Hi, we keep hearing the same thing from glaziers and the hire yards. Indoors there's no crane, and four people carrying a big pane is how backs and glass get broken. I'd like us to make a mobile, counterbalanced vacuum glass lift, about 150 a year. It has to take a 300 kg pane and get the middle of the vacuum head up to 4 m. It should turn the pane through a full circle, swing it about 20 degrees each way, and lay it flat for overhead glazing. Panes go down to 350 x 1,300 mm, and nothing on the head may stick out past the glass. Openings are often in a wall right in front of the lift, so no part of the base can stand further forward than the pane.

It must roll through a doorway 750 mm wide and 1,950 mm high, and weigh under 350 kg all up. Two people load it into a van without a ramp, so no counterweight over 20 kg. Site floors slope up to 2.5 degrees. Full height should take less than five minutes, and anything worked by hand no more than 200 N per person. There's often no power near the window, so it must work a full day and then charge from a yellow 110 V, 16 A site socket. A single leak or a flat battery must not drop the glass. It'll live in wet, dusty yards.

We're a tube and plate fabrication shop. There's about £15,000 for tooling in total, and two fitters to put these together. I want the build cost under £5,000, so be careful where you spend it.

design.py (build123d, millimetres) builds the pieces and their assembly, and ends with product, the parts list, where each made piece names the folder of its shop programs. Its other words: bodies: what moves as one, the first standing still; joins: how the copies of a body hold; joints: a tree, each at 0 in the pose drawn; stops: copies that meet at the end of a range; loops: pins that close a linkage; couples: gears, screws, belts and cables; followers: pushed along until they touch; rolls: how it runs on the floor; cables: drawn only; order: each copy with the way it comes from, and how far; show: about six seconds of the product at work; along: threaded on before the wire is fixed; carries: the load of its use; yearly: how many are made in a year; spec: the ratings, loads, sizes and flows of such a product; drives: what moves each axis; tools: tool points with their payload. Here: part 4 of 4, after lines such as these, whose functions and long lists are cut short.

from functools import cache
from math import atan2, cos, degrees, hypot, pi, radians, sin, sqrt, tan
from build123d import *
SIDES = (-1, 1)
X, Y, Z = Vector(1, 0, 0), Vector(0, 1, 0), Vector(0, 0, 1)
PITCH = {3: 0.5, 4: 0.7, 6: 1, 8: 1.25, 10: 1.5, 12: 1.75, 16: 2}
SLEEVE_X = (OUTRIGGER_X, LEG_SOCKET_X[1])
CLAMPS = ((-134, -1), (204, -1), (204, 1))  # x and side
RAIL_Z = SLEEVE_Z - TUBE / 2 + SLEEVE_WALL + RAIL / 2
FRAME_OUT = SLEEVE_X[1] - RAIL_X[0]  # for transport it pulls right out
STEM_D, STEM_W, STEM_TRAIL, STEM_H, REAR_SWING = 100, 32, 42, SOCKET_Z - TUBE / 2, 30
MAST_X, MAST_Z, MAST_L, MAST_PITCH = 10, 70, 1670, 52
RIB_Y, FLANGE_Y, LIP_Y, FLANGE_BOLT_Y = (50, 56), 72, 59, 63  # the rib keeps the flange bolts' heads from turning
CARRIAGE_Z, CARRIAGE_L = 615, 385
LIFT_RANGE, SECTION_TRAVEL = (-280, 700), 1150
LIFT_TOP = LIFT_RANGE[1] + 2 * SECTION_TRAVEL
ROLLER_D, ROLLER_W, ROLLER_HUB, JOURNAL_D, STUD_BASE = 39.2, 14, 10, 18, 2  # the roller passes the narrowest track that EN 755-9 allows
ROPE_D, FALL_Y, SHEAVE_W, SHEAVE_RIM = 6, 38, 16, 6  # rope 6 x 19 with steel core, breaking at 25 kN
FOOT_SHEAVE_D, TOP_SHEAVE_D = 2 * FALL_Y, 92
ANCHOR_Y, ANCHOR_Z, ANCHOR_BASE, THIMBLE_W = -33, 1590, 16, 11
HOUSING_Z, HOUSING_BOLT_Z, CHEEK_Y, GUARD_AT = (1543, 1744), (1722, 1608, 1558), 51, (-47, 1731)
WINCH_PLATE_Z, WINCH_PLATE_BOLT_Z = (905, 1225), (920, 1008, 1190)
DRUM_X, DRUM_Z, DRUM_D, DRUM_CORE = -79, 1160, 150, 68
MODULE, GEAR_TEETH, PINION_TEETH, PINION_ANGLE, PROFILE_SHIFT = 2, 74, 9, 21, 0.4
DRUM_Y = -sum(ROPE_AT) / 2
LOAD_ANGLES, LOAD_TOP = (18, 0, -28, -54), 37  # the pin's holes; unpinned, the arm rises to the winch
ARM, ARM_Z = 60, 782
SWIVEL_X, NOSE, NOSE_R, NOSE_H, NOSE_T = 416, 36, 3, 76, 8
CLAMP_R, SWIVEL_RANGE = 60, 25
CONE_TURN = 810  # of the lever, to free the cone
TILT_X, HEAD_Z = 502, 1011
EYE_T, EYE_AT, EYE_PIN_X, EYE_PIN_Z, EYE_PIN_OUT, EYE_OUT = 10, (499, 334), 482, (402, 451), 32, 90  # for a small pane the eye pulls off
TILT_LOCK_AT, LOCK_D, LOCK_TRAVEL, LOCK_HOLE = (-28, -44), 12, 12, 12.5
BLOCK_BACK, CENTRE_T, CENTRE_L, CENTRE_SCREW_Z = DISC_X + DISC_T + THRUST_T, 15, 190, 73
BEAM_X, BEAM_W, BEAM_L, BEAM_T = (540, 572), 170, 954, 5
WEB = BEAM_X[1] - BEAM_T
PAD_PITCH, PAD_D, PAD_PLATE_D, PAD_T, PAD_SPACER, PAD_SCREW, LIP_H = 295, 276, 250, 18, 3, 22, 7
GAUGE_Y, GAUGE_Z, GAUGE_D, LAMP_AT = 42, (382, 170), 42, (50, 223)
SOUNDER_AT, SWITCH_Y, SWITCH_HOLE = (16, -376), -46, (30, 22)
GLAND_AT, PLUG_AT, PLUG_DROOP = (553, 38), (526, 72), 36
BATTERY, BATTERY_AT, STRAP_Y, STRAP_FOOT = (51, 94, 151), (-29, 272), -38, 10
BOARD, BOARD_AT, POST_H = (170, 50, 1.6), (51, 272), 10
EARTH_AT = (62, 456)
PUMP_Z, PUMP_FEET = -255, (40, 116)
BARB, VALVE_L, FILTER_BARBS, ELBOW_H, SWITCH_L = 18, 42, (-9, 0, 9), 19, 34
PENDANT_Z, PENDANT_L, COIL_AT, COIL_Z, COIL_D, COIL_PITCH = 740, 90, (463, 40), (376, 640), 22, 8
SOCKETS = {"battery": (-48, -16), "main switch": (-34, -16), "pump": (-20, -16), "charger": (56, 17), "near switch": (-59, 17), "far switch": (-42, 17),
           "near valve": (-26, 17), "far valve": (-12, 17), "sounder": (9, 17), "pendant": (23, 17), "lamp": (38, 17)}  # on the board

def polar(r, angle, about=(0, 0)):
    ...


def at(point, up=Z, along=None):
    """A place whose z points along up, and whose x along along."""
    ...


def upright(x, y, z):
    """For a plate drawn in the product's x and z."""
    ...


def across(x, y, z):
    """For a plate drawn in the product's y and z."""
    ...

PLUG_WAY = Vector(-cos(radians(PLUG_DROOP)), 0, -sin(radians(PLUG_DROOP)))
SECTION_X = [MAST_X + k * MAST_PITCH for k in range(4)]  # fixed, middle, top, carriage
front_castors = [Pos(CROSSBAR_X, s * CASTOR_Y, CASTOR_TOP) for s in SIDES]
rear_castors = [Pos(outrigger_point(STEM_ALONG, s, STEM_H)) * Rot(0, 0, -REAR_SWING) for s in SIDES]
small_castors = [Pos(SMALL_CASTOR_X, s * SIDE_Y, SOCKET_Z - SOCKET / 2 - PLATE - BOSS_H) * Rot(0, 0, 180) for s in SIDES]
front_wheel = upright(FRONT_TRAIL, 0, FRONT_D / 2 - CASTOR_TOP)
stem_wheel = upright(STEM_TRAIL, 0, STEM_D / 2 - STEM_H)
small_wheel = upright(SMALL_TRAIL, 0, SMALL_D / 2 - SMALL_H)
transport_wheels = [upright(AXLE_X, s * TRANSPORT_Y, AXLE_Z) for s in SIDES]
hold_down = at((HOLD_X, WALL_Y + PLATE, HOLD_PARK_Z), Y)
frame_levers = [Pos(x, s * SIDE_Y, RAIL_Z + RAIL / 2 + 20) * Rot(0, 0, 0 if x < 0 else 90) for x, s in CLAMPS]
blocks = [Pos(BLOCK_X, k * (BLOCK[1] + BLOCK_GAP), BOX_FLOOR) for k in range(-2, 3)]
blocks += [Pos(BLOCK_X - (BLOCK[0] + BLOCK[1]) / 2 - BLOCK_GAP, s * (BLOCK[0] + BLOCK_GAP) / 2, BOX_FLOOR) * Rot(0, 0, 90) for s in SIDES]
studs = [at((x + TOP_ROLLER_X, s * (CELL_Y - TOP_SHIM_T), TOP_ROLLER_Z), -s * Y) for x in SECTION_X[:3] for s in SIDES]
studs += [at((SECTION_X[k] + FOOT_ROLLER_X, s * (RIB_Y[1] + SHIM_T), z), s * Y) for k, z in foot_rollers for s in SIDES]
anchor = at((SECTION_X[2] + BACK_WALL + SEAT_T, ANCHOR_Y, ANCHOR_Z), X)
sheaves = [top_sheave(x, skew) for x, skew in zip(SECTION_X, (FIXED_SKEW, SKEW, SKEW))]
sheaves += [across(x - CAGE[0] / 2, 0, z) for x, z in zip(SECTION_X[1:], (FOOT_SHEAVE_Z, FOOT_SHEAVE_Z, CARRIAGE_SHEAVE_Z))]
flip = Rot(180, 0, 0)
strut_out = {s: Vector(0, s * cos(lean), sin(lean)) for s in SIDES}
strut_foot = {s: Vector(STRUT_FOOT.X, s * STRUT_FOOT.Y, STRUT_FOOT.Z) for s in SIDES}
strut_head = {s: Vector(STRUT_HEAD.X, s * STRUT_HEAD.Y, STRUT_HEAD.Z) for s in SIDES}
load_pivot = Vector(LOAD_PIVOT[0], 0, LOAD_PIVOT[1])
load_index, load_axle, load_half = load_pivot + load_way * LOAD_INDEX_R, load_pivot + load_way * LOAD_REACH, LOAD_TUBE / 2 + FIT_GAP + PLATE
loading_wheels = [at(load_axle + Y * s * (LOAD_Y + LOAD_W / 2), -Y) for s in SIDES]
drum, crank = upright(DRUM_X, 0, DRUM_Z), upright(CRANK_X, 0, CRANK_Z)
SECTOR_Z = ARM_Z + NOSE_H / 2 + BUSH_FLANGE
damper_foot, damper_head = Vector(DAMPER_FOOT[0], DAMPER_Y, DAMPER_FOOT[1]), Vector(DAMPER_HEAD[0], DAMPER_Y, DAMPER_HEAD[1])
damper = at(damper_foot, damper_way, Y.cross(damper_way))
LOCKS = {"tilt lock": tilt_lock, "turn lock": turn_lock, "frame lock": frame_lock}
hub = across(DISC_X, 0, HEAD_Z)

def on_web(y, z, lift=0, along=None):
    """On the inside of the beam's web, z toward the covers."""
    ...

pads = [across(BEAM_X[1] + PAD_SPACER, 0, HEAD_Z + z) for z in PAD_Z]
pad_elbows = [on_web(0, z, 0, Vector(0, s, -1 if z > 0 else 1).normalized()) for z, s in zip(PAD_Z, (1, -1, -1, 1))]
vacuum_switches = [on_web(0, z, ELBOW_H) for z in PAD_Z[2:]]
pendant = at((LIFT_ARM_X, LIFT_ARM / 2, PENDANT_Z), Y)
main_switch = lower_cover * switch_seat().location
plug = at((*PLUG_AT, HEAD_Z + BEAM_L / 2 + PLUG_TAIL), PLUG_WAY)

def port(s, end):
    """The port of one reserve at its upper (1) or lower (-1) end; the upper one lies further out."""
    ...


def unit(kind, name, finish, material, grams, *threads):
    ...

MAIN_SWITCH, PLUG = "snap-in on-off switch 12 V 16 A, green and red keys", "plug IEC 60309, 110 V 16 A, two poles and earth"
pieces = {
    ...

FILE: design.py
    **unit("snap-in panel vacuum gauge 40 mm", "Gauge", "chrome", "stainless steel", 70), **unit("warning lamp 12 V LED, red and green, snap-in", "Warning lamp", "white plastic", "PC", 5),
    **unit("sounder 12 V 0.3 W, 90 dB, working from 6 V, snap-in", "Sounder", "black plastic", "ABS", 15),
    **unit(MAIN_SWITCH, "Main switch", "black plastic", "PA6", 18), **unit(MAIN_SWITCH, "Green key", "#4fb85a plastic", "PC", 1), **unit(MAIN_SWITCH, "Red key", "#e0283a plastic", "PC", 1),
    **unit("three-button pendant switch 12 V 2 A with magnet back", "Pendant", "#f4b30c plastic", "ABS", 90),
    **unit(PLUG, "Plug body", "#d0d3d4 plastic", "PA6", 80), **unit(PLUG, "Plug shroud", "#f4b30c plastic", "PA6", 50),
}


def c(name, *numbers):
    """Copies by number; c("Pin", range(1, 4)) and c("Pin", 1, 2, 3) are the same."""
    return [f"{name}-{n}" for item in numbers or (1,) for n in (item if isinstance(item, range) else (item,))]


def upto(name, count):
    return c(name, range(1, count + 1))


def ones(*names):
    return [f"{name}-1" for name in names]


def joined(how, first, *others):
    return [[first, other, how] for other in others]


def hinge(name, on, place, **more):
    return {"name": name, "type": "hinge", "on": on, "moves": name, "at": list(place.position), "axis": list(place.z_axis.direction), **more}


def slide(name, on, place, travel, **more):
    return {**hinge(name, on, place, **more), "type": "slide", "range": list(travel)}


def clamp_screw(name, on, place, turn=90):
    """That turn frees it."""
    return {**hinge(name, on, place, range=[0, turn]), "type": "screw", "pitch": PITCH[10]}


def put(copies, way=None, travel=0, **more):
    step = {"put": [copies] if isinstance(copies, str) else copies, **more}
    return step if way is None else {**step, "from": list(way), "travel": travel}


def group(name, *steps):
    return {"group": name, "steps": list(steps)}


def out(place):
    return place.z_axis.direction


def pair(name, way, travel, first=1):
    """The near and the far copy, each from its own side; way is the far one's."""
    return [put(f"{name}-{first + k}", (way.X, s * way.Y, way.Z), travel) for k, s in enumerate(SIDES)]


def stud_set(n):
    """Stud, clip, shim and screw of roller n; a top roller's screw has a spacer."""
    return [f"Roller stud-{n}", f"Roller clip-{n}", *(c("Top shim", n) + c("Top stud screw", n) + c("Cell spacer", n) if n < 7 else c("Roller shim", n - 6) + c("Stud screw", n - 6))]


def sheave_set(n):
    names, k = (("Sheave cage", "Top axle", "Sheave clip"), n) if n < 4 else (("Foot cage", "Foot axle", "Axle washer", "Axle screw"), n - 3)
    return [f"{name}-{k}" for name in names] + c("Bearing inner ring", n) + c("Side washer", 2 * n - 1, 2 * n)


def sheave_part(n, name):
    return f"Top {name}-{n}" if n < 4 else f"Foot {name}-{n - 3}"


def section_set(k):
    """What moving section k (1 or 2) carries."""
    return (c("Moving section", k) + c("Cage seat", k) + c("Seat screw", 2 * k - 1, 2 * k) + c("Stud washer", 2 * k - 1, 2 * k) + c("Stop block", 2 * k + 1, 2 * k + 2)
            + c("Stop screw", range(4 * k + 1, 4 * k + 5)) + sheave_set(k + 1) + sheave_set(k + 3) + [copy for n in (1, 2, 5, 6) for copy in stud_set(2 * k + n)])


# The carriage hangs on two falls and rises first; then the top section and the middle one rise, each on one fall.
# With the rated load that fall carries 3.8 kN, and 4.5 kN while hoisting. The rope has 6.6 times the standing pull, the winch gives 7.6 kN
# on its second layer, each sheave's bearing has 1.9 times its load, and the crank takes 160 N.
LIFT_PER_DEGREE = radians(DRUM_CORE / 2 + 1.5 * ROPE_D)  # one fall, second layer; the carriage's own 980 go at under half this rate
CRANK_PER_MM = -GEAR_TEETH / PINION_TEETH / LIFT_PER_DEGREE
PAYLOAD = 300
CRANK_RANGE = [LIFT_TOP * CRANK_PER_MM, LIFT_RANGE[0] * CRANK_PER_MM]

# Load chart for the full payload at any swivel, with 101 kg of ballast and the mast's lean of 90 and twist of 1.7 degrees per 100 N m counted.
# The front frame is pinned home and its castors are fixed with their wheels forward: the tipping line is x = 461.
#   Head up to 2 m: the legs may stay stowed; slope 2.5 degrees. Forward it holds 1.7 times the tipping moment; sideways it tips at 7 degrees.
#   Head above 2 m: BOTH SIDE LEGS MUST BE IN (track 1,440); sideways it then tips at 6.8 degrees at 4 m.
#     To 2.5 m on a slope of 2.5 degrees, and to 4 m on a floor level within 1 degree; forward it holds 1.4 times the tipping moment.
#     To 4 m on a slope of 2.5 degrees only with the long legs in as well.
#   Rolling with a pane: on a level floor with the head at 1 m at most, until it has been tested. The empty head may go to 4 m without legs.

HEAD_COUNTS = {"Centre block": 1, "Centre lug": 4, "Hub bush": 1, "Beam": 1, "Centre screw": 4, "Beam cap": 2, "Guard hoop": 2, "Side handle": 4, "Handle screw": 8, "Pad spacer": 4, "Pad plate": 4,
               "Pad lip": 4, "Pad facing": 4, "Pad screw": 8, "Pad elbow": 2, "Switch elbow": 2, "Reserve tube": 2, "Reserve cap": 4, "Reserve screw": 4, "Check valve": 2, "Vacuum switch": 2, "Release valve": 2,
               "Filter": 2, "Vacuum pump": 1, "Pump screw": 4, "Battery": 1, "Battery strap": 1, "Strap screw": 2, "Charger": 1, "Charger screw": 2, "Earth tag": 1, "Earth screw": 1,
               "Board post": 6, "Relay board": 1, "Board screw": 6, "Upper cover": 1, "Lower cover": 1, "Cover screw": 12, "Gauge": 2, "Warning lamp": 1, "Sounder": 1,
               "Main switch": 1, "Green key": 1, "Red key": 1, "Gland": 2}

bodies = {
    "chassis": ones("Cross tube"),  # with it stand the stowed castors, the box's rollers and the legs' clamp screws, which can all turn
    "middle section": section_set(1),
    "top section": section_set(2) + ones("Anchor stud", "Anchor clip", "Anchor screw"), "rope eye": ones("Rope eye"),
    "carriage": ones("Carriage", "Arm mount", "Arm tube", "Nose plate", "Swivel boss") + c("Clamp boss", 4) + upto("Mount screw", 4) + c("Cell spacer", range(7, 11)) + upto("Swivel bush", 2) + sheave_set(6)
                + [copy for n in range(11, 15) for copy in stud_set(n)],
    "front frame": ones("Crossbar") + upto("Front rail", 2) + upto("Castor plate", 2) + upto("Front castor top", 2) + upto("Front castor fork", 2) + upto("Castor lock pin", 2) + upto("Castor bolt", 8) + upto("Castor nut", 8),
    **{f"frame clamp {n}": c("Frame lever", n) for n in range(1, len(CLAMPS) + 1)},
    "loading arm": ones("Loading arm", "Loading axle") + upto("Loading washer", 2) + upto("Loading clip", 2), "loading lock": ones("Loading lock pin"), "hold down": ones("Hold down pin"),
    "lifting eye": ones("Lifting eye"), **{f"eye pin {n}": c("Eye pin", n) for n in (1, 2)},
    "swivel clamp": ones("Swivel lever", "Swivel cone"),
    "swivel": ones("Lifting arm", "Sector plate", "Clevis plate", "Adaptor plate", "Swivel pin", "Swivel washer", "Swivel nut", "Damper foot stud", "Damper clip", "Pendant")
              + ones("Damper bracket", "Lock packer", "Lock plate", "Plunger body", "Heel screw", "Heel nut") + c("Clamp boss", 11) + upto("Crush sleeve", 4) + upto("Adaptor bolt", 4) + upto("Adaptor nut", 4)
              + [copy for name in ("Fork plate", "Tilt bush", "Eye cheek") for copy in upto(name, 2)],
    "tilt": ones("Slewing disc", "Tilt stop", "Hub axle", "Hub washer", "Hub nut", "Thrust washer", "Tilt pin", "Tilt clip", "Damper head stud", "Tilt cheek", "Lock cheek", "Hub pin")
            + ones("Level screw", "Level nut") + c("Plunger body", 2) + c("Damper clip", 2),
    **{name: c("Plunger pin", n) for n, name in enumerate(LOCKS, 1)},
    "damper": ones("Damper barrel"), "damper rod": ones("Damper rod"),
    "rotation": [copy for name, count in HEAD_COUNTS.items() for copy in upto(name, count)],
    "plug": ones("Plug body", "Plug shroud"),
    "crank": ones("Winch crank", "Winch grip"), "drum": ones("Winch drum"),  # the grip spins on its pin, and the ratchet wheel turns with the crank while lifting
}
FRAME_FREED = {"frame lock": LOCK_TRAVEL, **{f"frame clamp {n}": 90 for n in range(1, len(CLAMPS) + 1)}}
joints = [
    hinge("crank", "chassis", crank, range=CRANK_RANGE, holds_by=ones("Winch ratchet", "Winch crank")),
    hinge("drum", "chassis", drum),
    # Each stage rides in the section behind it
    slide("middle section", "chassis", Pos(SECTION_X[1], 0, MAST_Z), (0, SECTION_TRAVEL)),
    slide("top section", "chassis", Pos(SECTION_X[2], 0, MAST_Z), (0, 2 * SECTION_TRAVEL)),
    slide("carriage", "chassis", Pos(SECTION_X[3], 0, CARRIAGE_Z), (LIFT_RANGE[0], LIFT_TOP)),
    *[clamp_screw(f"frame clamp {n}", "chassis", place) for n, place in enumerate(frame_levers, 1)],
    slide("front frame", "chassis", across(SLEEVE_X[1], 0, RAIL_Z), (0, FRAME_OUT), comes_out=True, after=FRAME_FREED, holds_by=["Plunger pin-3", "Front rail-2"]),
    slide("hold down", "chassis", hold_down, (0, 25), comes_out=True),
    slide("loading lock", "chassis", at(load_index, -Y), (0, 50), comes_out=True),
    hinge("loading arm", "chassis", at(load_pivot, -Y), range=[LOAD_ANGLES[0] - LOAD_TOP, LOAD_ANGLES[0] - LOAD_ANGLES[-1]], after={"loading lock": 50}, holds_by=ones("Loading lock pin", "Loading arm")),
    clamp_screw("swivel clamp", "carriage", Pos(SWIVEL_X - CLAMP_R, 0, SECTOR_Z), CONE_TURN),
    hinge("swivel", "carriage", Pos(SWIVEL_X, 0, ARM_Z), range=[-SWIVEL_RANGE, SWIVEL_RANGE], after={"swivel clamp": CONE_TURN}, holds_by=ones("Swivel cone", "Sector plate")),
    *[slide(f"eye pin {n}", "swivel", upright(EYE_PIN_X, 0, z), (0, EYE_PIN_OUT), comes_out=True) for n, z in enumerate(EYE_PIN_Z, 1)],
    slide("lifting eye", "swivel", at((EYE_AT[0], 0, EYE_AT[1]), -Z), (0, EYE_OUT), comes_out=True, after={f"eye pin {n}": EYE_PIN_OUT for n in (1, 2)}, holds_by=ones("Eye pin", "Lifting eye")),
    hinge("tilt", "swivel", upright(TILT_X, 0, HEAD_Z), range=[0, 90], after={"tilt lock": LOCK_TRAVEL, "turn lock": LOCK_TRAVEL, "rotation": 90}, holds_by=ones("Plunger pin", "Lock cheek")),
    *[slide(name, on, LOCKS[name], (0, LOCK_TRAVEL), holds_by=c("Plunger body", n) + c("Plunger pin", n)) for n, (name, on) in enumerate(zip(LOCKS, ("swivel", "tilt", "chassis")), 1)],
    hinge("rotation", "tilt", hub, after={"plug": -90, "turn lock": LOCK_TRAVEL}, holds_by=["Plunger pin-2", "Centre block-1"]),
    hinge("damper", "swivel", at(damper_foot, Y)),
    slide("damper rod", "damper", damper, (-90, 0)),  # the tilt uses 80 of it
    hinge("plug", "rotation", Pos(plug.position), range=[-90, 0], slack=True),  # it hangs on its lead, and is flicked aside to pass the lifting eye
    hinge("rope eye", "top section", anchor * Pos(0, 0, ANCHOR_BASE + THIMBLE_W / 2), slack=True),
]
for n, side in enumerate(("near", "far"), 1):
    bodies[f"{side} front wheel"] = c("Front hub", n) + c("Front tyre", n)
    joints.append(hinge(f"{side} front wheel", "front frame", front_castors[n - 1] * front_wheel * flip))
    for kind, place, wheel, parts in (("rear", rear_castors, stem_wheel, ("Stem castor fork", "Stem hub", "Grey tyre")),
                                      ("small", small_castors, small_wheel, ("Small castor fork", "Small hub", "Small tyre"))):
        bodies |= {f"{side} {kind} castor": c(parts[0], n), f"{side} {kind} wheel": c(parts[1], n) + c(parts[2], n)}
        joints += [hinge(f"{side} {kind} castor", "chassis", place[n - 1]),
                   hinge(f"{side} {kind} wheel", f"{side} {kind} castor", place[n - 1] * wheel * flip)]
    for kind, places in (("Transport", transport_wheels), ("Loading", loading_wheels)):
        bodies[f"{side} {kind.lower()} wheel"] = c(f"{kind} hub", n) + c(f"{kind} tyre", n)
        joints.append(hinge(f"{side} {kind.lower()} wheel", "loading arm" if kind == "Loading" else "chassis", places[n - 1]))
MAST_BODIES = ("chassis", "middle section", "top section", "carriage")
SHEAVE_ON = [MAST_BODIES[k] for k in (0, 1, 2, 1, 2, 3)]
for n, (on, place) in enumerate(zip(SHEAVE_ON, sheaves), 1):
    bodies[f"sheave {n}"] = [sheave_part(n, "sheave"), f"Bearing outer ring-{n}"]
    joints.append(hinge(f"sheave {n}", on, place))
for n, place in enumerate(studs, 1):
    bodies[f"roller {n}"] = c("Guide roller", n)
    joints.append(hinge(f"roller {n}", MAST_BODIES[(0, 1, 2, 1, 2, 3, 3)[(n - 1) // 2]], place * Pos(0, 0, STUD_BASE + ROLLER_HUB / 2)))

# Welds are MAG fillets; those on the crush sleeves, stem sleeves, tongue nuts and behind the damper studs lie in chamfers and are dressed flush.
joins = [
    *joined("weld", "Mast foot-1", "Cross tube-1", "Inner wall-1", "Inner wall-2", "Lashing boss-1"), *joined("weld", "Lashing bar-1", "Lashing boss-1", "Lashing post-1"),
    *joined("weld", "Sleeve-1", "Clamp boss-1", "Clamp boss-2"), *joined("weld", "Sleeve-2", "Clamp boss-3", "Tow socket-1", "Plunger boss-1"), *joined("weld", "Inner wall-2", "Hold down post-1"),
    *joined("weld", "Box floor-1", *ones("Box bearer", "Near box side", "Far box side", "Box front")), *joined("weld", "Box back-1", *ones("Near box side", "Far box side")),
    *[join for tie in ones("Housing plate", "Housing seat", "Mast cap") for join in joined("weld", tie, *upto("Housing cheek", 2), "Sheave cage-1")],
    *joined("weld", "Housing plate-1", "Housing seat-1", "Mast cap-1"), *joined("weld", "Mast cap-1", *upto("Roller tab", 2)), *joined("weld", "Loading arm-1", "Loading axle-1"),
    *joined("weld", "Winch plate-1", *upto("Strut pad", 2), *upto("Quadrant", 2)),
    *joined("weld", "Arm tube-1", "Arm mount-1", "Nose plate-1", "Clamp boss-4"), *joined("weld", "Nose plate-1", "Swivel boss-1"),
    *joined("weld", "Adaptor plate-1", "Sector plate-1", "Clevis plate-1"), *joined("weld", "Lifting arm-1", *upto("Fork plate", 2), *upto("Eye cheek", 2), *upto("Crush sleeve", 4), "Damper bracket-1", "Clamp boss-11"),
    *joined("weld", "Damper bracket-1", "Damper foot stud-1"), *joined("weld", "Lock packer-1", "Fork plate-2", "Lock plate-1"), *joined("weld", "Centre block-1", *upto("Centre lug", 4)),
    *joined("weld", "Slewing disc-1", *ones("Tilt cheek", "Lock cheek", "Hub axle")), *joined("weld", "Tilt stop-1", *ones("Tilt cheek", "Lock cheek", "Slewing disc")), *joined("weld", "Tilt cheek-1", "Damper head stud-1"),
    *joined("press", "Swivel boss-1", *upto("Swivel bush", 2)), *joined("press", "Centre block-1", "Hub bush-1"), *joined("press", "Hub axle-1", "Hub pin-1"),
    *[[copy, "Upper cover-1", "snap"] for copy in upto("Gauge", 2) + ones("Warning lamp")], *joined("snap", "Sounder-1", "Lower cover-1"),
    *joined("snap", "Main switch-1", "Lower cover-1"), *joined("magnet", "Pendant-1", "Lifting arm-1"),
]
for n, side in enumerate(("Near", "Far"), 1):
    joins += [
        *joined("weld", f"Inner wall-{n}", "Cross tube-1", *c("Deck plate", n, n + 2)),
        *joined("weld", f"Deck plate-{n}", f"Rear socket-{n}", f"Socket wall-{n}", f"Socket guide-{n}", *c("Socket web", n, n + 2)), *joined("weld", f"Deck plate-{n + 2}", f"Rear socket-{n}", f"Socket wall-{n}", f"Socket guide-{n}"),
        *joined("weld", f"Sleeve-{n}", f"Deck plate-{n + 2}", f"Leg shelf-{n}", f"Strut lug-{n}", f"Leg spigot-{n + 2}"), *joined("weld", f"Leg shelf-{n}", f"Leg spigot-{n}"),
        *joined("weld", f"Deck plate-{n}", *c("Clamp boss", n + 4, n + 8)), *joined("weld", f"Socket web-{n}", f"Clamp boss-{n + 6}"), *joined("weld", f"Sleeve-{n}", f"Sleeve cap-{n}"),
        *joined("weld", f"Long leg-{n}", f"Stem sleeve-{n + 2}"), *joined("weld", f"Short leg-{n}", f"Stem sleeve-{n + 4}"),
        *joined("weld", f"Outrigger-{n}", f"Outrigger plate-{n}", f"Box pin-{n}", f"Stem sleeve-{n}"), *joined("weld", f"Outrigger plate-{n}", f"Outrigger tongue-{n}"),
        *joined("weld", "Crossbar-1", f"Front rail-{n}", f"Castor plate-{n}"),
        *joined("weld", f"{side} box side-1", f"Box post-{n}", f"Box foot-{n}"), *joined("weld", "Box tube-1", f"Box post-{n}", f"Box bracket-{n}"),
        *joined("weld", f"Stowage bar-{n}", *c("Stowage loop", 2 * n - 1, 2 * n)), *joined("weld", f"Cage seat-{n}", f"Sheave cage-{n + 1}"),
        *joined("weld", f"Beam cap-{n}", "Beam-1", f"Guard hoop-{n}"), *joined("weld", f"Reserve tube-{n}", *c("Reserve cap", 2 * n - 1, 2 * n)),
        *joined("press", f"Front castor top-{n}", f"Castor lock pin-{n}"),
        *joined("press", f"Fork plate-{n}", f"Tilt bush-{n}"), *joined("weld", f"Outrigger tongue-{n}", f"Tongue nut-{n}"),
        *joined("rests", f"Long leg-{n}", f"Leg shelf-{n}", f"Sleeve-{n}"), *joined("rests", f"Short leg-{n}", f"Sleeve-{n}"),
    ]
for n in range(1, len(blocks) + 1):
    joins += joined("weld", f"Ballast block-{n}", f"Ballast handle-{n}") + joined("rests", f"Ballast block-{n}", "Box floor-1")
joins += [[f"Pad {part}-{n}", f"Pad plate-{n}", how] for part, how in (("facing", "glue"), ("lip", "press")) for n in range(1, len(pads) + 1)]  # the lip grips by its own stretch
joins += [[sheave_part(n, "sheave"), f"Bearing outer ring-{n}", "press"] for n in range(1, 7)]


def roller_steps(n, way, travel):
    """A roller goes onto its stud on the bench, where pliers set the circlip, and the stud into the mast; a top stud's screw comes through its spacer."""
    axis, (stud, clip, shim, screw, *spacer) = out(studs[n - 1]), stud_set(n)
    bearing = [put(spacer, -axis, 20), put(f"Stud washer-{n - 2}", -axis, 10)] if 2 < n < 7 else []
    return [group(f"roller {n}", put(stud), put(f"Guide roller-{n}", axis, 20), put(clip, axis, 8), put(shim, -axis, 5)),
            put(f"@roller {n}", way or axis, travel), *bearing, put(screw, -axis, 42 if spacer else 22)]


def sheave_steps(n):
    """The sheave with its bearing and washers slides sideways into the cage, and the axle goes in through the larger hole."""
    place = sheaves[n - 1]
    axle = [put(f"Top axle-{n}", out(place), 36), put(f"Sheave clip-{n}", Z, 25)] if n < 4 else [put(f"Foot axle-{n - 3}", -out(place), 36)]
    return [group(f"sheave {n}", put(sheave_part(n, "sheave")), put([f"Bearing outer ring-{n}", f"Bearing inner ring-{n}"], out(place), 22),
                  put(f"Side washer-{2 * n - 1}", -out(place), 12), put(f"Side washer-{2 * n}", out(place), 12)),
            put(f"@sheave {n}", place.x_axis.direction, 90), *axle]


def foot_sheave_steps(n):
    return [group(f"foot block {n}", put(f"Foot cage-{n - 3}"), *sheave_steps(n)), put(f"@foot block {n}", -X, 20), put(f"Axle washer-{n - 3}", X, 12), put(f"Axle screw-{n - 3}", X, 22)]


def stop_steps(n, way, travel):
    return [put(f"Stop block-{n}", way, travel), put(c("Stop screw", 2 * n - 1, 2 * n), -X, 22)]


def section_steps(k):
    """A moving section with all that goes on before the next one slides in."""
    return [put(f"Moving section-{k}"), *foot_sheave_steps(k + 3), *stop_steps(2 * k + 1, X, 100), *roller_steps(2 * k + 5, None, 50), *roller_steps(2 * k + 6, None, 50)]


def closing_steps(k):
    """What goes in from the top once the section in front is in place."""
    stop, rollers = stop_steps(2 * k + 2, Z, 320), [*roller_steps(2 * k + 1, Z, 60), *roller_steps(2 * k + 2, Z, 60)]
    if not k:
        return [*stop, *pair("Cell spacer", Y, 20), put("@top housing", Z, 220), *flange_steps(8, 9, 10), *rollers]
    return [*stop, *rollers, group(f"top block {k}", put(f"Cage seat-{k}"), put(f"Sheave cage-{k + 1}", Z, 20), *sheave_steps(k + 1)),
            put(f"@top block {k}", Z, 220), put(c("Seat screw", 2 * k - 1, 2 * k), -X, 22)]


def flange_steps(*rows, rise=0):
    """The bolts go sideways into the track, where the rib holds their heads; the nuts are driven from behind."""
    bolts = [put(c("Flange bolt", *[2 * row + n for row in rows]), path=[[26, 0, 0], [0, s * 24, 0], [0, 0, rise] if rise else [0, s * 20, 0]]) for n, s in enumerate(SIDES, 1)]
    return bolts + [put(c("Flange nut", *[2 * row + n for row in rows for n in (1, 2)]), -X, 15)]


def stem_castor(n):
    return [f"Stem castor top-{n}", f"Stem castor fork-{n}", f"Stem hub-{n}", f"Grey tyre-{n}" if n < 5 else f"Green tyre-{n - 4}"]


# Screws in tapped holes, those of the legs apart, go in with thread locker, the M10 x 1 fittings with thread sealant.
order = [
    # chassis weldment
    put("Cross tube-1"), *pair("Inner wall", Y, 20), put("Mast foot-1", X, 280), *pair("Deck plate", Y, 20), put(upto("Rear socket", 2) + upto("Socket wall", 2) + upto("Socket guide", 2) + upto("Socket web", 4), Z, 60),
    put(c("Clamp boss", 5, 6, 9, 10), -Z, 20), put(c("Clamp boss", 7, 8), -X, 12),
    put(c("Deck plate", 3, 4), Z, 20), put(upto("Sleeve", 2), Z, 20), put(upto("Leg shelf", 2) + ones("Hold down post"), Z, 20),
    put(upto("Sleeve cap", 2), -X, 20), put("Plunger boss-1", Y, 20),
    put(upto("Clamp boss", 3) + upto("Strut lug", 2) + upto("Leg spigot", 4) + ones("Tow socket"), Z, 20),
    put("Lashing boss-1", -X, 20), put("Lashing bar-1", -Y, 260), put("Lashing post-1", Y, 20),
    # leg screws, outriggers, wheels and front frame
    *[put(f"Web screw-{n}", path=[[-26, 0, 0], [0, s * 60, 0]]) for n, s in enumerate(SIDES, 1)], put(upto("Jack screw", 2), -Z, 25),
    *[step for n, s in enumerate(SIDES, 1)
      for step in (group(f"outrigger {n}", put(f"Outrigger-{n}"), put(f"Stem sleeve-{n}", Z, 55), put(f"Box pin-{n}", Z, 20), put(f"Outrigger plate-{n}", X, 20),
                         put(f"Outrigger tongue-{n}", X, 20), put(f"Tongue nut-{n}", s * Y, 22)), put(f"@outrigger {n}", -X, 200))],
    *pair("Socket bolt", Y, 25), *pair("Leg bolt", Y, 55),
    group("front frame", put("Crossbar-1"), put(upto("Front rail", 2), -X, 20), put(upto("Castor plate", 2), -Z, 20)), put("@front frame", X, 480), put(upto("Frame lever", 3), Z, 25),
    put(c("Plunger body", 3) + c("Plunger pin", 3), Y, 25),
    *[put([f"Front {part}-{n}" for part in ("castor top", "castor fork", "hub", "tyre")], -Z, 20) for n in (1, 2)],
    *[put(c("Castor bolt", range(n, 9, 2)), path=[[0, 0, -21], [0, s * 30, 0], [0, 0, -60]]) for n, s in enumerate(SIDES, 1)], put(upto("Castor nut", 8), Z, 15), *pair("Castor lock pin", -Y, 37),
    put(stem_castor(1), -Z, 70), put(stem_castor(2), -Z, 70), put(upto("Stem nut", 2), Z, 20),
    *[put([f"Small {part}-{n}" for part in ("castor top", "castor fork", "hub", "tyre")], -Z, 25) for n in (1, 2)],
    # mast, from the front backward
    group("carriage arm", put("Arm mount-1"), put("Arm tube-1", X, 20), put("Nose plate-1", X, 20), put("Swivel boss-1", X, 20), put("Clamp boss-4", Z, 20), put("Swivel bush-1", -Z, 25), put("Swivel bush-2", Z, 25)),
    group("carriage", put("Carriage-1"), *foot_sheave_steps(6), *[step for n in range(11, 15) for step in roller_steps(n, None, 50)],
          put("@carriage arm", Z, 380), *pair("Cell spacer", Y, 20, 7), *pair("Cell spacer", Y, 20, 9), *pair("Mount screw", Y, 42), *pair("Mount screw", Y, 42, 3)),
    group("middle section", *section_steps(1)),
    group("fixed section", put("Fixed section-1"), *stop_steps(1, X, 100)),
    group("top housing", put("Housing plate-1"), put("Housing seat-1", -X, 20), put("Sheave cage-1", Z, 130), put("Mast cap-1", Z, 20), put(upto("Housing cheek", 2), -X, 40), put(upto("Roller tab", 2), -Z, 20),
          *sheave_steps(1), put("Guard tube-1", Z, 30), put("Guard bolt-1", -Y, 125), put("Guard nut-1", Y, 15)),
    group("anchor", put("Anchor stud-1"), put("Rope eye-1", X, 20), put("Anchor clip-1", -Y, 25)),
    group("mast", *section_steps(2), put("@carriage", Z, 1150), *closing_steps(2), put("@anchor", X, 100), put("Anchor screw-1", -X, 32), put("@middle section", -Z, 1700), *closing_steps(1),
          put("@fixed section", -Z, 1700), *closing_steps(0)),
    put("@mast", path=[[8, 0, 0], [0, 0, 400]]), *flange_steps(0, rise=-100), *flange_steps(1, 2, rise=130), put("Hold down pin-1", Y, 26),
    put(["Transport hub-1", "Transport tyre-1"], -Z, 200), put("Wheel spacer-1", -Z, 120), put(["Transport hub-2", "Transport tyre-2"], -Z, 200), put("Transport axle-1", -Y, 230), put(upto("Axle clip", 2), -Z, 30),
    group("winch plate", put("Winch plate-1"), *pair("Strut pad", Y, 20), put(upto("Quadrant", 2), -X, 20)), put("@winch plate", -X, 20), *flange_steps(5, 6, 7),
    *[step for n in (1, 2) for step in (group(f"stowage {n}", put(f"Stowage bar-{n}"), put(c("Stowage loop", 2 * n - 1, 2 * n), X, 20)), put(f"@stowage {n}", path=[[-2, 0, 0], [0, 0, 90], [-200, 0, 0]]),
                                            *flange_steps(2 + n))],
    put(ones("Winch frame", "Winch drum", "Winch crank", "Winch ratchet", "Winch grip"), -X, 30), put(upto("Winch screw", 2), -X, 130), put("Winch screw-3", path=[[-17, 0, 0], [0, 0, 80]]),
    group("loading arm", put("Loading arm-1"), put("Loading axle-1", Y, 170), put(["Loading hub-1", "Loading tyre-1"], -Y, 50), put(["Loading hub-2", "Loading tyre-2"], Y, 50),
          *pair("Loading washer", Y, 10), put(upto("Loading clip", 2), -X, 25)),
    put("@loading arm", -X, 120), put("Lanyard tab-1", -Y, 10), put(ones("Loading pivot bolt", "Loading lock pin"), -Y, 62), put("Loading pivot nut-1", Y, 18),
    *[put(f"Strut-{n}", strut_out[s].cross(strut_foot[s] - strut_head[s]).normalized() * s, 50) for n, s in enumerate(SIDES, 1)],
    *[step for n, s in enumerate(SIDES, 1) for step in (put(f"Strut washer-{n}", strut_out[s], 10), put(f"Strut screw-{n}", strut_out[s], 18),
                                                        put(f"Strut bolt-{n}", strut_out[s], 28), put(f"Strut nut-{n}", -strut_out[s], 18))],
    # ballast and stowed legs
    group("ballast box", put("Box bearer-1"), put("Box floor-1", Z, 20), put(ones("Near box side", "Far box side"), Z, 20), put("Box back-1", -X, 20), put("Box front-1", X, 20),
          *pair("Box post", Y, 20), *pair("Box foot", Y, 20), put("Box tube-1", X, 40), *pair("Box bracket", Y, 20),
          put(upto("Box roller", 2), Z, 60), *pair("Box roller bolt", Y, 38), *pair("Box roller nut", -Y, 16)),
    put("@ballast box", path=[[0, 0, 40], [-300, 0, 0]]), *[put(c("Linchpin", n) + c("Linchpin ring", n), -X, 32) for n in (1, 2)],
    *[step for n in range(1, len(blocks) + 1) for step in (group(f"block {n}", put(f"Ballast block-{n}"), put(f"Ballast handle-{n}", Z, 20)), put(f"@block {n}", Z, 160))],
    *[step for n, tube, nut in zip((3, 4, 5, 6), upto("Long leg", 2) + upto("Short leg", 2), upto("Hand nut", 2) + c("Stem nut", 3, 4))
      for step in (group(f"leg {n - 2}", put(tube), put(f"Stem sleeve-{n}", X, 55)), put(f"@leg {n - 2}", Z, 470), put(stem_castor(n), X, 70), put(nut, -X, 20))],
    # lifting arm
    group("adaptor", put("Adaptor plate-1"), put(ones("Sector plate", "Clevis plate"), -X, 20)),
    group("lifting arm", put("Lifting arm-1"), put(upto("Crush sleeve", 4), X, 45), put("Clamp boss-11", X, 20), *pair("Fork plate", Y, 20), put(upto("Eye cheek", 2), -Z, 45),
          group("damper foot", put("Damper bracket-1"), put("Damper foot stud-1", -Y, 20)), put("@damper foot", -Y, 20),
          group("lock bracket", put("Lock plate-1"), put("Lock packer-1", -Y, 20)), put("@lock bracket", Y, 20), *pair("Tilt bush", Y, 12),
          put("Heel nut-1", X, 20), put("Heel screw-1", X, 32),
          put("Lifting eye-1", -Z, EYE_OUT), put(upto("Eye pin", 2), -Y, EYE_PIN_OUT),
          put("@adaptor", -X, 30), put(upto("Adaptor bolt", 4), X, 70), put(upto("Adaptor nut", 4), -X, 16)),
    put("@lifting arm", X, 130), put("Swivel pin-1", Z, 125), put("Swivel washer-1", -Z, 22), put("Swivel nut-1", -Z, 20), put("Swivel cone-1", Z, 10), put("Swivel lever-1", Z, 30),
    # vacuum head
    group("centre block", put("Centre block-1"), *pair("Centre lug", Y, 20), *pair("Centre lug", Y, 20, 3), put("Hub bush-1", X, 20)),
    group("tilt bracket", put("Slewing disc-1"), put("Hub axle-1", -X, 60), put(ones("Tilt cheek", "Lock cheek"), -X, 20), put("Damper head stud-1", -Y, 20), put("Tilt stop-1", Z, 40),
          put("Level screw-1", Z, 32), put("Level nut-1", Z, 12), put(c("Plunger body", 2) + c("Plunger pin", 2), -X, 25),
          put("Thrust washer-1", X, 48), put("@centre block", X, 48), put("Hub washer-1", X, 28), put("Hub nut-1", X, 24), put("Hub pin-1", Y, 30)),
    *[group(f"reserve {n}", put(f"Reserve tube-{n}"), put(f"Reserve cap-{2 * n - 1}", -Z, 20), put(f"Reserve cap-{2 * n}", Z, 20), put(f"Check valve-{n}", -Z, 10),
            put(f"Release valve-{n}", Z, 10), put(f"Filter-{n}", Z, 10)) for n in (1, 2)],
    group("upper cover", put("Upper cover-1"), put(upto("Gauge", 2) + ones("Warning lamp"), -X, 32)),
    group("lower cover", put("Lower cover-1"), put("Sounder-1", -X, 20), put(ones("Main switch", "Green key", "Red key"), out(main_switch), 20)),
    group("head", put("Beam-1"), put("Beam cap-1", -Z, 20), put("Beam cap-2", Z, 20), put("Guard hoop-1", -Z, 20), put("Guard hoop-2", Z, 20), put("Gland-1", -Z, 10), put("Gland-2", Z, 10),
          *pair("Side handle", Y, 20), *pair("Side handle", Y, 20, 3), put(c("Handle screw", 1, 3, 5, 7), Y, 18), put(c("Handle screw", 2, 4, 6, 8), -Y, 18),
          put("@reserve 1", -X, 40), put("@reserve 2", -X, 40), put(upto("Reserve screw", 4), X, 15),
          put(upto("Pad spacer", 4), X, 10), *[step for n in range(1, 5) for step in (group(f"pad {n}", put(f"Pad plate-{n}"), put(f"Pad facing-{n}", X, 20), put(f"Pad lip-{n}", X, 20)), put(f"@pad {n}", X, 20))],
          put(upto("Pad screw", 8) + upto("Pad elbow", 2) + upto("Switch elbow", 2), -X, 40), put(upto("Vacuum switch", 2), -X, 40),
          put(ones("Vacuum pump", "Battery", "Charger", "Earth tag") + upto("Board post", 6), -X, 40), put(ones("Battery strap", "Relay board"), -X, 60),
          put(upto("Pump screw", 4) + upto("Strap screw", 2) + upto("Charger screw", 2) + upto("Board screw", 6) + ones("Earth screw"), -X, 10),
          put("@tilt bracket", -X, 48), *pair("Centre screw", Y, 18), *pair("Centre screw", Y, 18, 3), put("@upper cover", -X, 50), put("@lower cover", -X, 50),
          put(c("Cover screw", range(1, 13, 2)), -Y, 10), put(c("Cover screw", range(2, 13, 2)), Y, 10)),
    put("@head", X, 100), put("Tilt pin-1", -Y, 85), put("Tilt clip-1", Y, 25), put(ones("Plunger body", "Plunger pin"), Y, 25),
    put(ones("Damper barrel", "Damper rod"), -Y, 25), put(upto("Damper clip", 2), -X, 25), put(ones("Plug body", "Plug shroud"), Z, 16), put("Pendant-1", Y, 20),
]


def way_point(body, point, way):
    return [body, list(point), list(Vector(way).normalized())]


def round_sheave(n):
    """The rope's five points on sheave n: over a top one, under a foot one."""
    place, on = sheaves[n - 1], SHEAVE_ON[n - 1]
    way, r, up = (place.x_axis.direction, TOP_SHEAVE_D / 2, Z) if n < 4 else (-Y, FOOT_SHEAVE_D / 2, -Z)
    return [way_point(on, place.position + (up * sin(a) - way * cos(a)) * r, up * cos(a) + way * sin(a)) for a in (0, pi / 4, pi / 2, 3 * pi / 4, pi)]


def routed(body, radius, *points):
    """Straight runs between the points, rounded at each corner; an end run is its one corner's alone."""
    line = [Vector(p) for p in points]
    through = [way_point(body, line[0], line[1] - line[0])]
    for before, corner, after in zip(line, line[1:], line[2:]):
        come, go = corner - before, after - corner
        room = [run.length * (0.98 if end else 0.49) for run, end in ((come, before is line[0]), (go, after is line[-1]))]
        setback = min(radius * tan(radians(come.get_angle(go)) / 2), *room)
        through += [way_point(body, corner - come.normalized() * setback, come), way_point(body, corner + go.normalized() * setback, go)]
    return through + [way_point(body, line[-1], line[-1] - line[-2])]


def in_head(d, finish, *points):
    """A hose or lead that turns with the head; a plain point's height is from the rotation axis."""
    return {"d": d, "finish": finish, "through": routed("rotation", 3.5 * d, *[p if isinstance(p, Vector) else Vector(p) + Z * HEAD_Z for p in points])}


def mouth(place, point, way, reach):
    """The end of a barb or terminal, and a point straight out from it."""
    return [(place * Pos(Vector(point) + way * k)).position for k in (0, reach)]


def lead(socket, d, *points):
    """From its plug on the relay board."""
    return in_head(d, "black rubber", *mouth(on_web(*BOARD_AT, POST_H, Z), (*SOCKETS[socket], BOARD[2] + 7), Z, 20), *points)


def past_hub(y):
    """Down the gap between the centre block and the beam's web."""
    return [(LANE_X, y, CENTRE_L / 2 + 15), (LANE_X, y, -CENTRE_L / 2 - 15)]


LANE_X, HOSE, HOSE_D = WEB - 5.5, "#3d7fc4 plastic", 6
rope_start = Vector(DRUM_X - (DRUM_CORE + ROPE_D) / 2, DRUM_Y, DRUM_Z)
rope = [way_point("drum", (DRUM_X, 0, DRUM_Z), -Y), way_point("chassis", rope_start, (0.14, 0.04, 1)), *[point for n in (1, 4, 2, 5, 3, 6) for point in round_sheave(n)],
        way_point("top section", (anchor * Pos(0, -65, ANCHOR_BASE + THIMBLE_W / 2)).position, Z)]
stay_wire = [(-3, HOUSING_BOLT_Z[2] - 8), (-7, 1490), (-7, 1265), (-16, 1215), (-8, WINCH_PLATE_BOLT_Z[2] + 8), (-3, 1225), (-5, 1265)]  # it ends in a spliced loop
coil = [way_point("swivel", (*polar(COIL_D / 2, 90 * k, COIL_AT), COIL_Z[0] + k * COIL_PITCH / 4), (*polar(pi * COIL_D, 90 * k + 90), COIL_PITCH))
        for k in range(4 * (COIL_Z[1] - COIL_Z[0]) // COIL_PITCH + 1)]
gland_in = {e: [Vector(*GLAND_AT, HEAD_Z + e * (BEAM_L / 2 + k)) for k in (-25, 30)] for e in SIDES}
to_plug = [way_point("rotation", gland_in[1][1] + Vector(-4, 16, 34), (-0.1, 1, 0.1)), way_point("plug", plug.position - PLUG_WAY * 7, PLUG_WAY)]
elbow_barbs = [mouth(place, (BARB, 0, 7), X, 18) for place in pad_elbows]
to_upper_pad, to_lower_pad, to_gauge = ({s: mouth(port(s, 1), (x, 0, VALVE_L + 32), Z, 28)[::-1] for s in SIDES} for x in FILTER_BARBS)
switch_leads = [mouth(place, (13 * s, 0, SWITCH_L - 6), s * X, 16)[::-1] for place, s in zip(vacuum_switches, (1, -1))]
pump_place, battery_place = on_web(0, PUMP_Z, 0, -Y), on_web(*BATTERY_AT, 0, Z)

# Supply: 110 V from the plug reaches the fused charger only; the lead's earth core has a screw of its own in the beam.
# The charger gives 13.8 V, 1 A through a diode to the battery (lead "charger").
# The one rail is 12 V from the battery (lead "battery"), 4 A at most, through the 7.5 A fuse and the main switch (lead "main switch").
# Each circuit's vacuum switch (leads "near switch", "far switch", five cores) sits on a pad, and its gauge on the pads' side of valve and filter.
# The switches are live while latching relay K3 stands at "applied". Above -650 mbar either pulls in relay K1, which feeds the pump, 3 A (lead "pump").
# Above -600 mbar either changeover feeds the red lamp and the sounder, 0.05 A (leads "lamp", "sounder"): so does a valve that missed its pulse, or a blocked filter.
# The pendant has a resettable fuse of its own (lead "pendant", five cores). Its buttons pulse the coils of both valves, 0.7 A (leads "near valve", "far valve"),
# which stay as they were last set, with or without power. Released, they vent the pads and shut the reserves; the gauges fall to 0, and lamp, pump and alarm rest.
# One release button switches the coils' plus and the other their minus, so no short between two cores vents a pad.
# The green lamp is fed through both changeovers and relay K2 in series: it lights only when both circuits' pads hold and the supply is above 11 V.
# If K2 drops (flat battery, blown fuse, switch knocked off) while K3 stands at "applied", the board's 9 V cell feeds the red lamp and the sounder.
# Battery, main switch, pump, charger and pendant each plug into a socket of a series of its own; only the two like switches and the two like valves share one.
# The pendant belongs to the head and is only parked on the arm: it is taken in the hand before the head turns.
cables = [
    {"d": ROPE_D, "finish": "zinc steel", "through": rope},
    {"d": 4, "finish": "zinc steel", "through": routed("chassis", 12, *[(x, -FLANGE_BOLT_Y, z) for x, z in stay_wire])},
    {"d": 2, "finish": "zinc steel", "through": routed("chassis", 12, *[hold_down.position + Vector(p) for p in ((0, -2, -25), (0, 12, -25), (0, 12, -60), (-22, 12, -60), (-22, 12, -7), (0, 4, -7))])},
    {"d": 2, "finish": "zinc steel", "through": routed("chassis", 12, load_pivot + Vector(0, -load_half - 2, -28), load_pivot + Vector(-12, -40, -62), load_index + Vector(0, -42, -60), load_index - Y * (load_half + 4) - Z * 7)},
    {"d": 6, "finish": "#e8601c plastic", "through": routed("rotation", 20, gland_in[-1][0], gland_in[-1][1] - Z * 25, (525, 30, 415)) + [way_point("swivel", (482, 30, 354), -X), *coil,
                                                     way_point("swivel", (pendant * Pos(0, PENDANT_L / 2 + 12, 15)).position, Z)]},
    {"d": 5, "finish": "black rubber", "through": routed("rotation", 16, Vector(543, -18, HEAD_Z + 445), Vector(*GLAND_AT, HEAD_Z + 445), gland_in[1][1]) + to_plug},
    {"d": 2, "finish": "#9bbb2e plastic", "through": routed("rotation", 7, on_web(EARTH_AT[0] - 12, EARTH_AT[1], 2).position, gland_in[1][0] + Z * 4, gland_in[1][1]) + to_plug},
    *[lead("battery", 3, (x - 6, 34, 212), mouth(battery_place, (-63, BATTERY[1] / 2 + 5, WEB - x), Y, 0)[0]) | {"finish": finish} for x, finish in ((531, "#d02020 plastic"), (552, "black rubber"))],
    lead("charger", 4, (526, 60, 352), (531, 10, 357), (545, 0, 400), (545, -18, 400)),
    lead("lamp", 3, (531, 60, 240), (534, *LAMP_AT), (528, *LAMP_AT)),
    lead("main switch", 5, (525, 37, 230), (540, 35, 196), (546, 10, 172), (548, -24, 140), *past_hub(-24), (558, -24, -150), (545, -44, -150), (main_switch * Pos(0, 0, -16)).position),
    lead("pump", 5, (519, 42, 245), (541, 42, 198), (551, 27, 180), (549, 21, 150), *past_hub(21), (544, 14, -170), (544, 8, -185), (544, 8, PUMP_Z + 52)),
    lead("near switch", 4, (528, 68, 200), (548, 62, 130), *past_hub(57), (545, 45, -128), (520, 45, -147), *switch_leads[0]),
    lead("far switch", 4, (523, 72, 215), (548, 70, 150), (550, -44, 125), *past_hub(-44), (555, -32, -150), (526, -32, -185), (524, -32, -420), *switch_leads[1]),
    lead("near valve", 4, (519, 66, 225), (543, 66, 150), (545, -52, 130), *past_hub(-52), (550, -52, -160), (522, -50, -180), (522, -57, -200)),
    lead("far valve", 4, (519, 76, 235), (545, 76, 150), *past_hub(64), (552, 52, -150), (522, 50, -180), (522, 57, -200)),
    lead("sounder", 3, (515, 72, 245), (540, 70, 185), (552, 66, 145), *past_hub(26), (535, 30, -190), (532, 30, -350), (532, SOUNDER_AT[0], SOUNDER_AT[1] + 8), (526, *SOUNDER_AT)),
    lead("pendant", 4, (515, 78, 255), (535, 79, 190), (556, 58, 150), *past_hub(31), (552, 30.5, -190), (552, 30.5, -420), gland_in[-1][0]),
    # The outer pads share one circuit and the inner pads the other, so that either pair alone carries the pane evenly.
    *[in_head(HOSE_D, HOSE, *mouth(pump_place, (-9 * s, -64, 40), -Y, 20), (540, 4 * s, -390), *mouth(port(s, -1) * Rot(0, 0, 90 * s), (BARB, 0, 15), X, 22)[::-1]) for s in SIDES],
    in_head(HOSE_D, HOSE, *elbow_barbs[0], (563, 22.5, 392), (563, 22.5, 180), *past_hub(38), *to_upper_pad[1]),
    in_head(HOSE_D, HOSE, *elbow_barbs[1], *past_hub(-62), *to_upper_pad[-1]),
    in_head(HOSE_D, HOSE, *elbow_barbs[2], *to_lower_pad[-1]),
    in_head(HOSE_D, HOSE, *elbow_barbs[3], (560, 30.5, -390), (560, 30.5, -190), (555, 30.5, -126), *to_lower_pad[1]),
    in_head(HOSE_D, HOSE, (540, GAUGE_Y, GAUGE_Z[0]), (563.5, GAUGE_Y, GAUGE_Z[0]), (563.5, GAUGE_Y, 180), *past_hub(50), *to_gauge[1]),
    in_head(HOSE_D, HOSE, (540, GAUGE_Y, GAUGE_Z[1]), (560, GAUGE_Y, GAUGE_Z[1]), (554, -36, 160), *past_hub(-36), *to_gauge[-1]),
]

product = {
    "name": "Counterbalanced vacuum glass lift",
    "yearly": 150,
    "pieces": pieces,
    "bodies": bodies,
    "joins": joins,
    "joints": joints,
    "stops": [
        {"joint": "front frame", "at": 0, "between": ones("Front rail", "Sleeve cap")},
        {"joint": "middle section", "at": 0, "between": ["Foot cage-1", "Stop block-1"]}, {"joint": "middle section", "at": SECTION_TRAVEL, "between": ["Foot cage-1", "Stop block-2"]},
        {"joint": "top section", "at": 0, "between": ["Foot cage-2", "Stop block-3"]},
        {"joint": "carriage", "at": LIFT_RANGE[0], "between": ["Foot cage-3", "Stop block-5"]},
        *[{"joint": "swivel", "at": s * SWIVEL_RANGE, "between": ones("Sector plate", "Swivel lever")} for s in SIDES],
        {"joint": "tilt", "at": 0, "between": ones("Slewing disc", "Heel screw")}, {"joint": "tilt", "at": 90, "between": ones("Level screw", "Lifting arm")},
        *[{"joint": name, "at": end, "between": c("Plunger pin", n) + c("Plunger body", n)} for n, name in enumerate(LOCKS, 1) for end in (0, LOCK_TRAVEL)],
    ],
    "loops": [{"between": ["damper rod", "tilt"], "at": list(damper_head), "axis": list(Y)}],
    "couples": [
        {"follows": "drum", "drive": "crank", "ratio": -PINION_TEETH / GEAR_TEETH, "between": ones("Winch drum", "Winch crank")},
        {"follows": "carriage", "drive": "drum", "ratio": LIFT_PER_DEGREE, "cable": True},
    ],
    "followers": [{"joint": "top section", "between": ["Stop block-6", "Foot cage-3"], "toward": -1}, {"joint": "middle section", "between": ["Stop block-4", "Foot cage-2"], "toward": -1}],
    "drives": [],  # no axis has a motor: the lift is cranked, the rest is set by hand and locked
    "rolls": {"along": [1, 0, 0], "wheels": [[f"{side} {kind} wheel", f"{tyre}-{n}"] for n, side in enumerate(("near", "far"), 1) for kind, tyre in (("front", "Front tyre"), ("rear", "Grey tyre"))]},
    "cables": cables,
    "order": order,
    "tools": [{"on": "Beam-1", "at": [BEAM_X[1] + PAD_SPACER + PAD_T + LIP_H, 0, HEAD_Z], "payload_kg": PAYLOAD}],
    "carries": [{"on": upto("Pad plate", 4), "newtons": round(9.81 * PAYLOAD)}],
    "show": [
        {"move": {"roll": -300, "near rear castor": REAR_SWING, "far rear castor": REAR_SWING, "swivel clamp": CONE_TURN, "turn lock": LOCK_TRAVEL}, "seconds": 1},
        {"move": {"crank": round(LIFT_RANGE[1] * CRANK_PER_MM), "rotation": 90}, "seconds": 1.4},
        {"move": {"turn lock": 0, "tilt lock": LOCK_TRAVEL, "swivel": SWIVEL_RANGE}, "seconds": 0.7},
        {"move": {"swivel": 0, "tilt": 90}, "seconds": 1.1},
        {"move": {"tilt lock": 0, "swivel clamp": 0, "crank": round(2500 * CRANK_PER_MM)}, "seconds": 2},
    ],
    "spec": {
        "grams": 318000,
        "size": [None, None, 1740], "volts": 12, "watts": 45,
        "work": [{"drive": "crank", "by": "arm", "out": "carriage", "travel": LIFT_TOP - LIFT_RANGE[0], "newtons": round(9.81 * PAYLOAD)}],
        "flows": [{"of": "air", "bar": -0.7, "in": list((port(s, 1) * Pos(0, 0, VALVE_L + 30)).position), "out": list((port(s, -1) * Pos(0, 0, 10)).position), "bore": 2.5} for s in SIDES],
    },
}
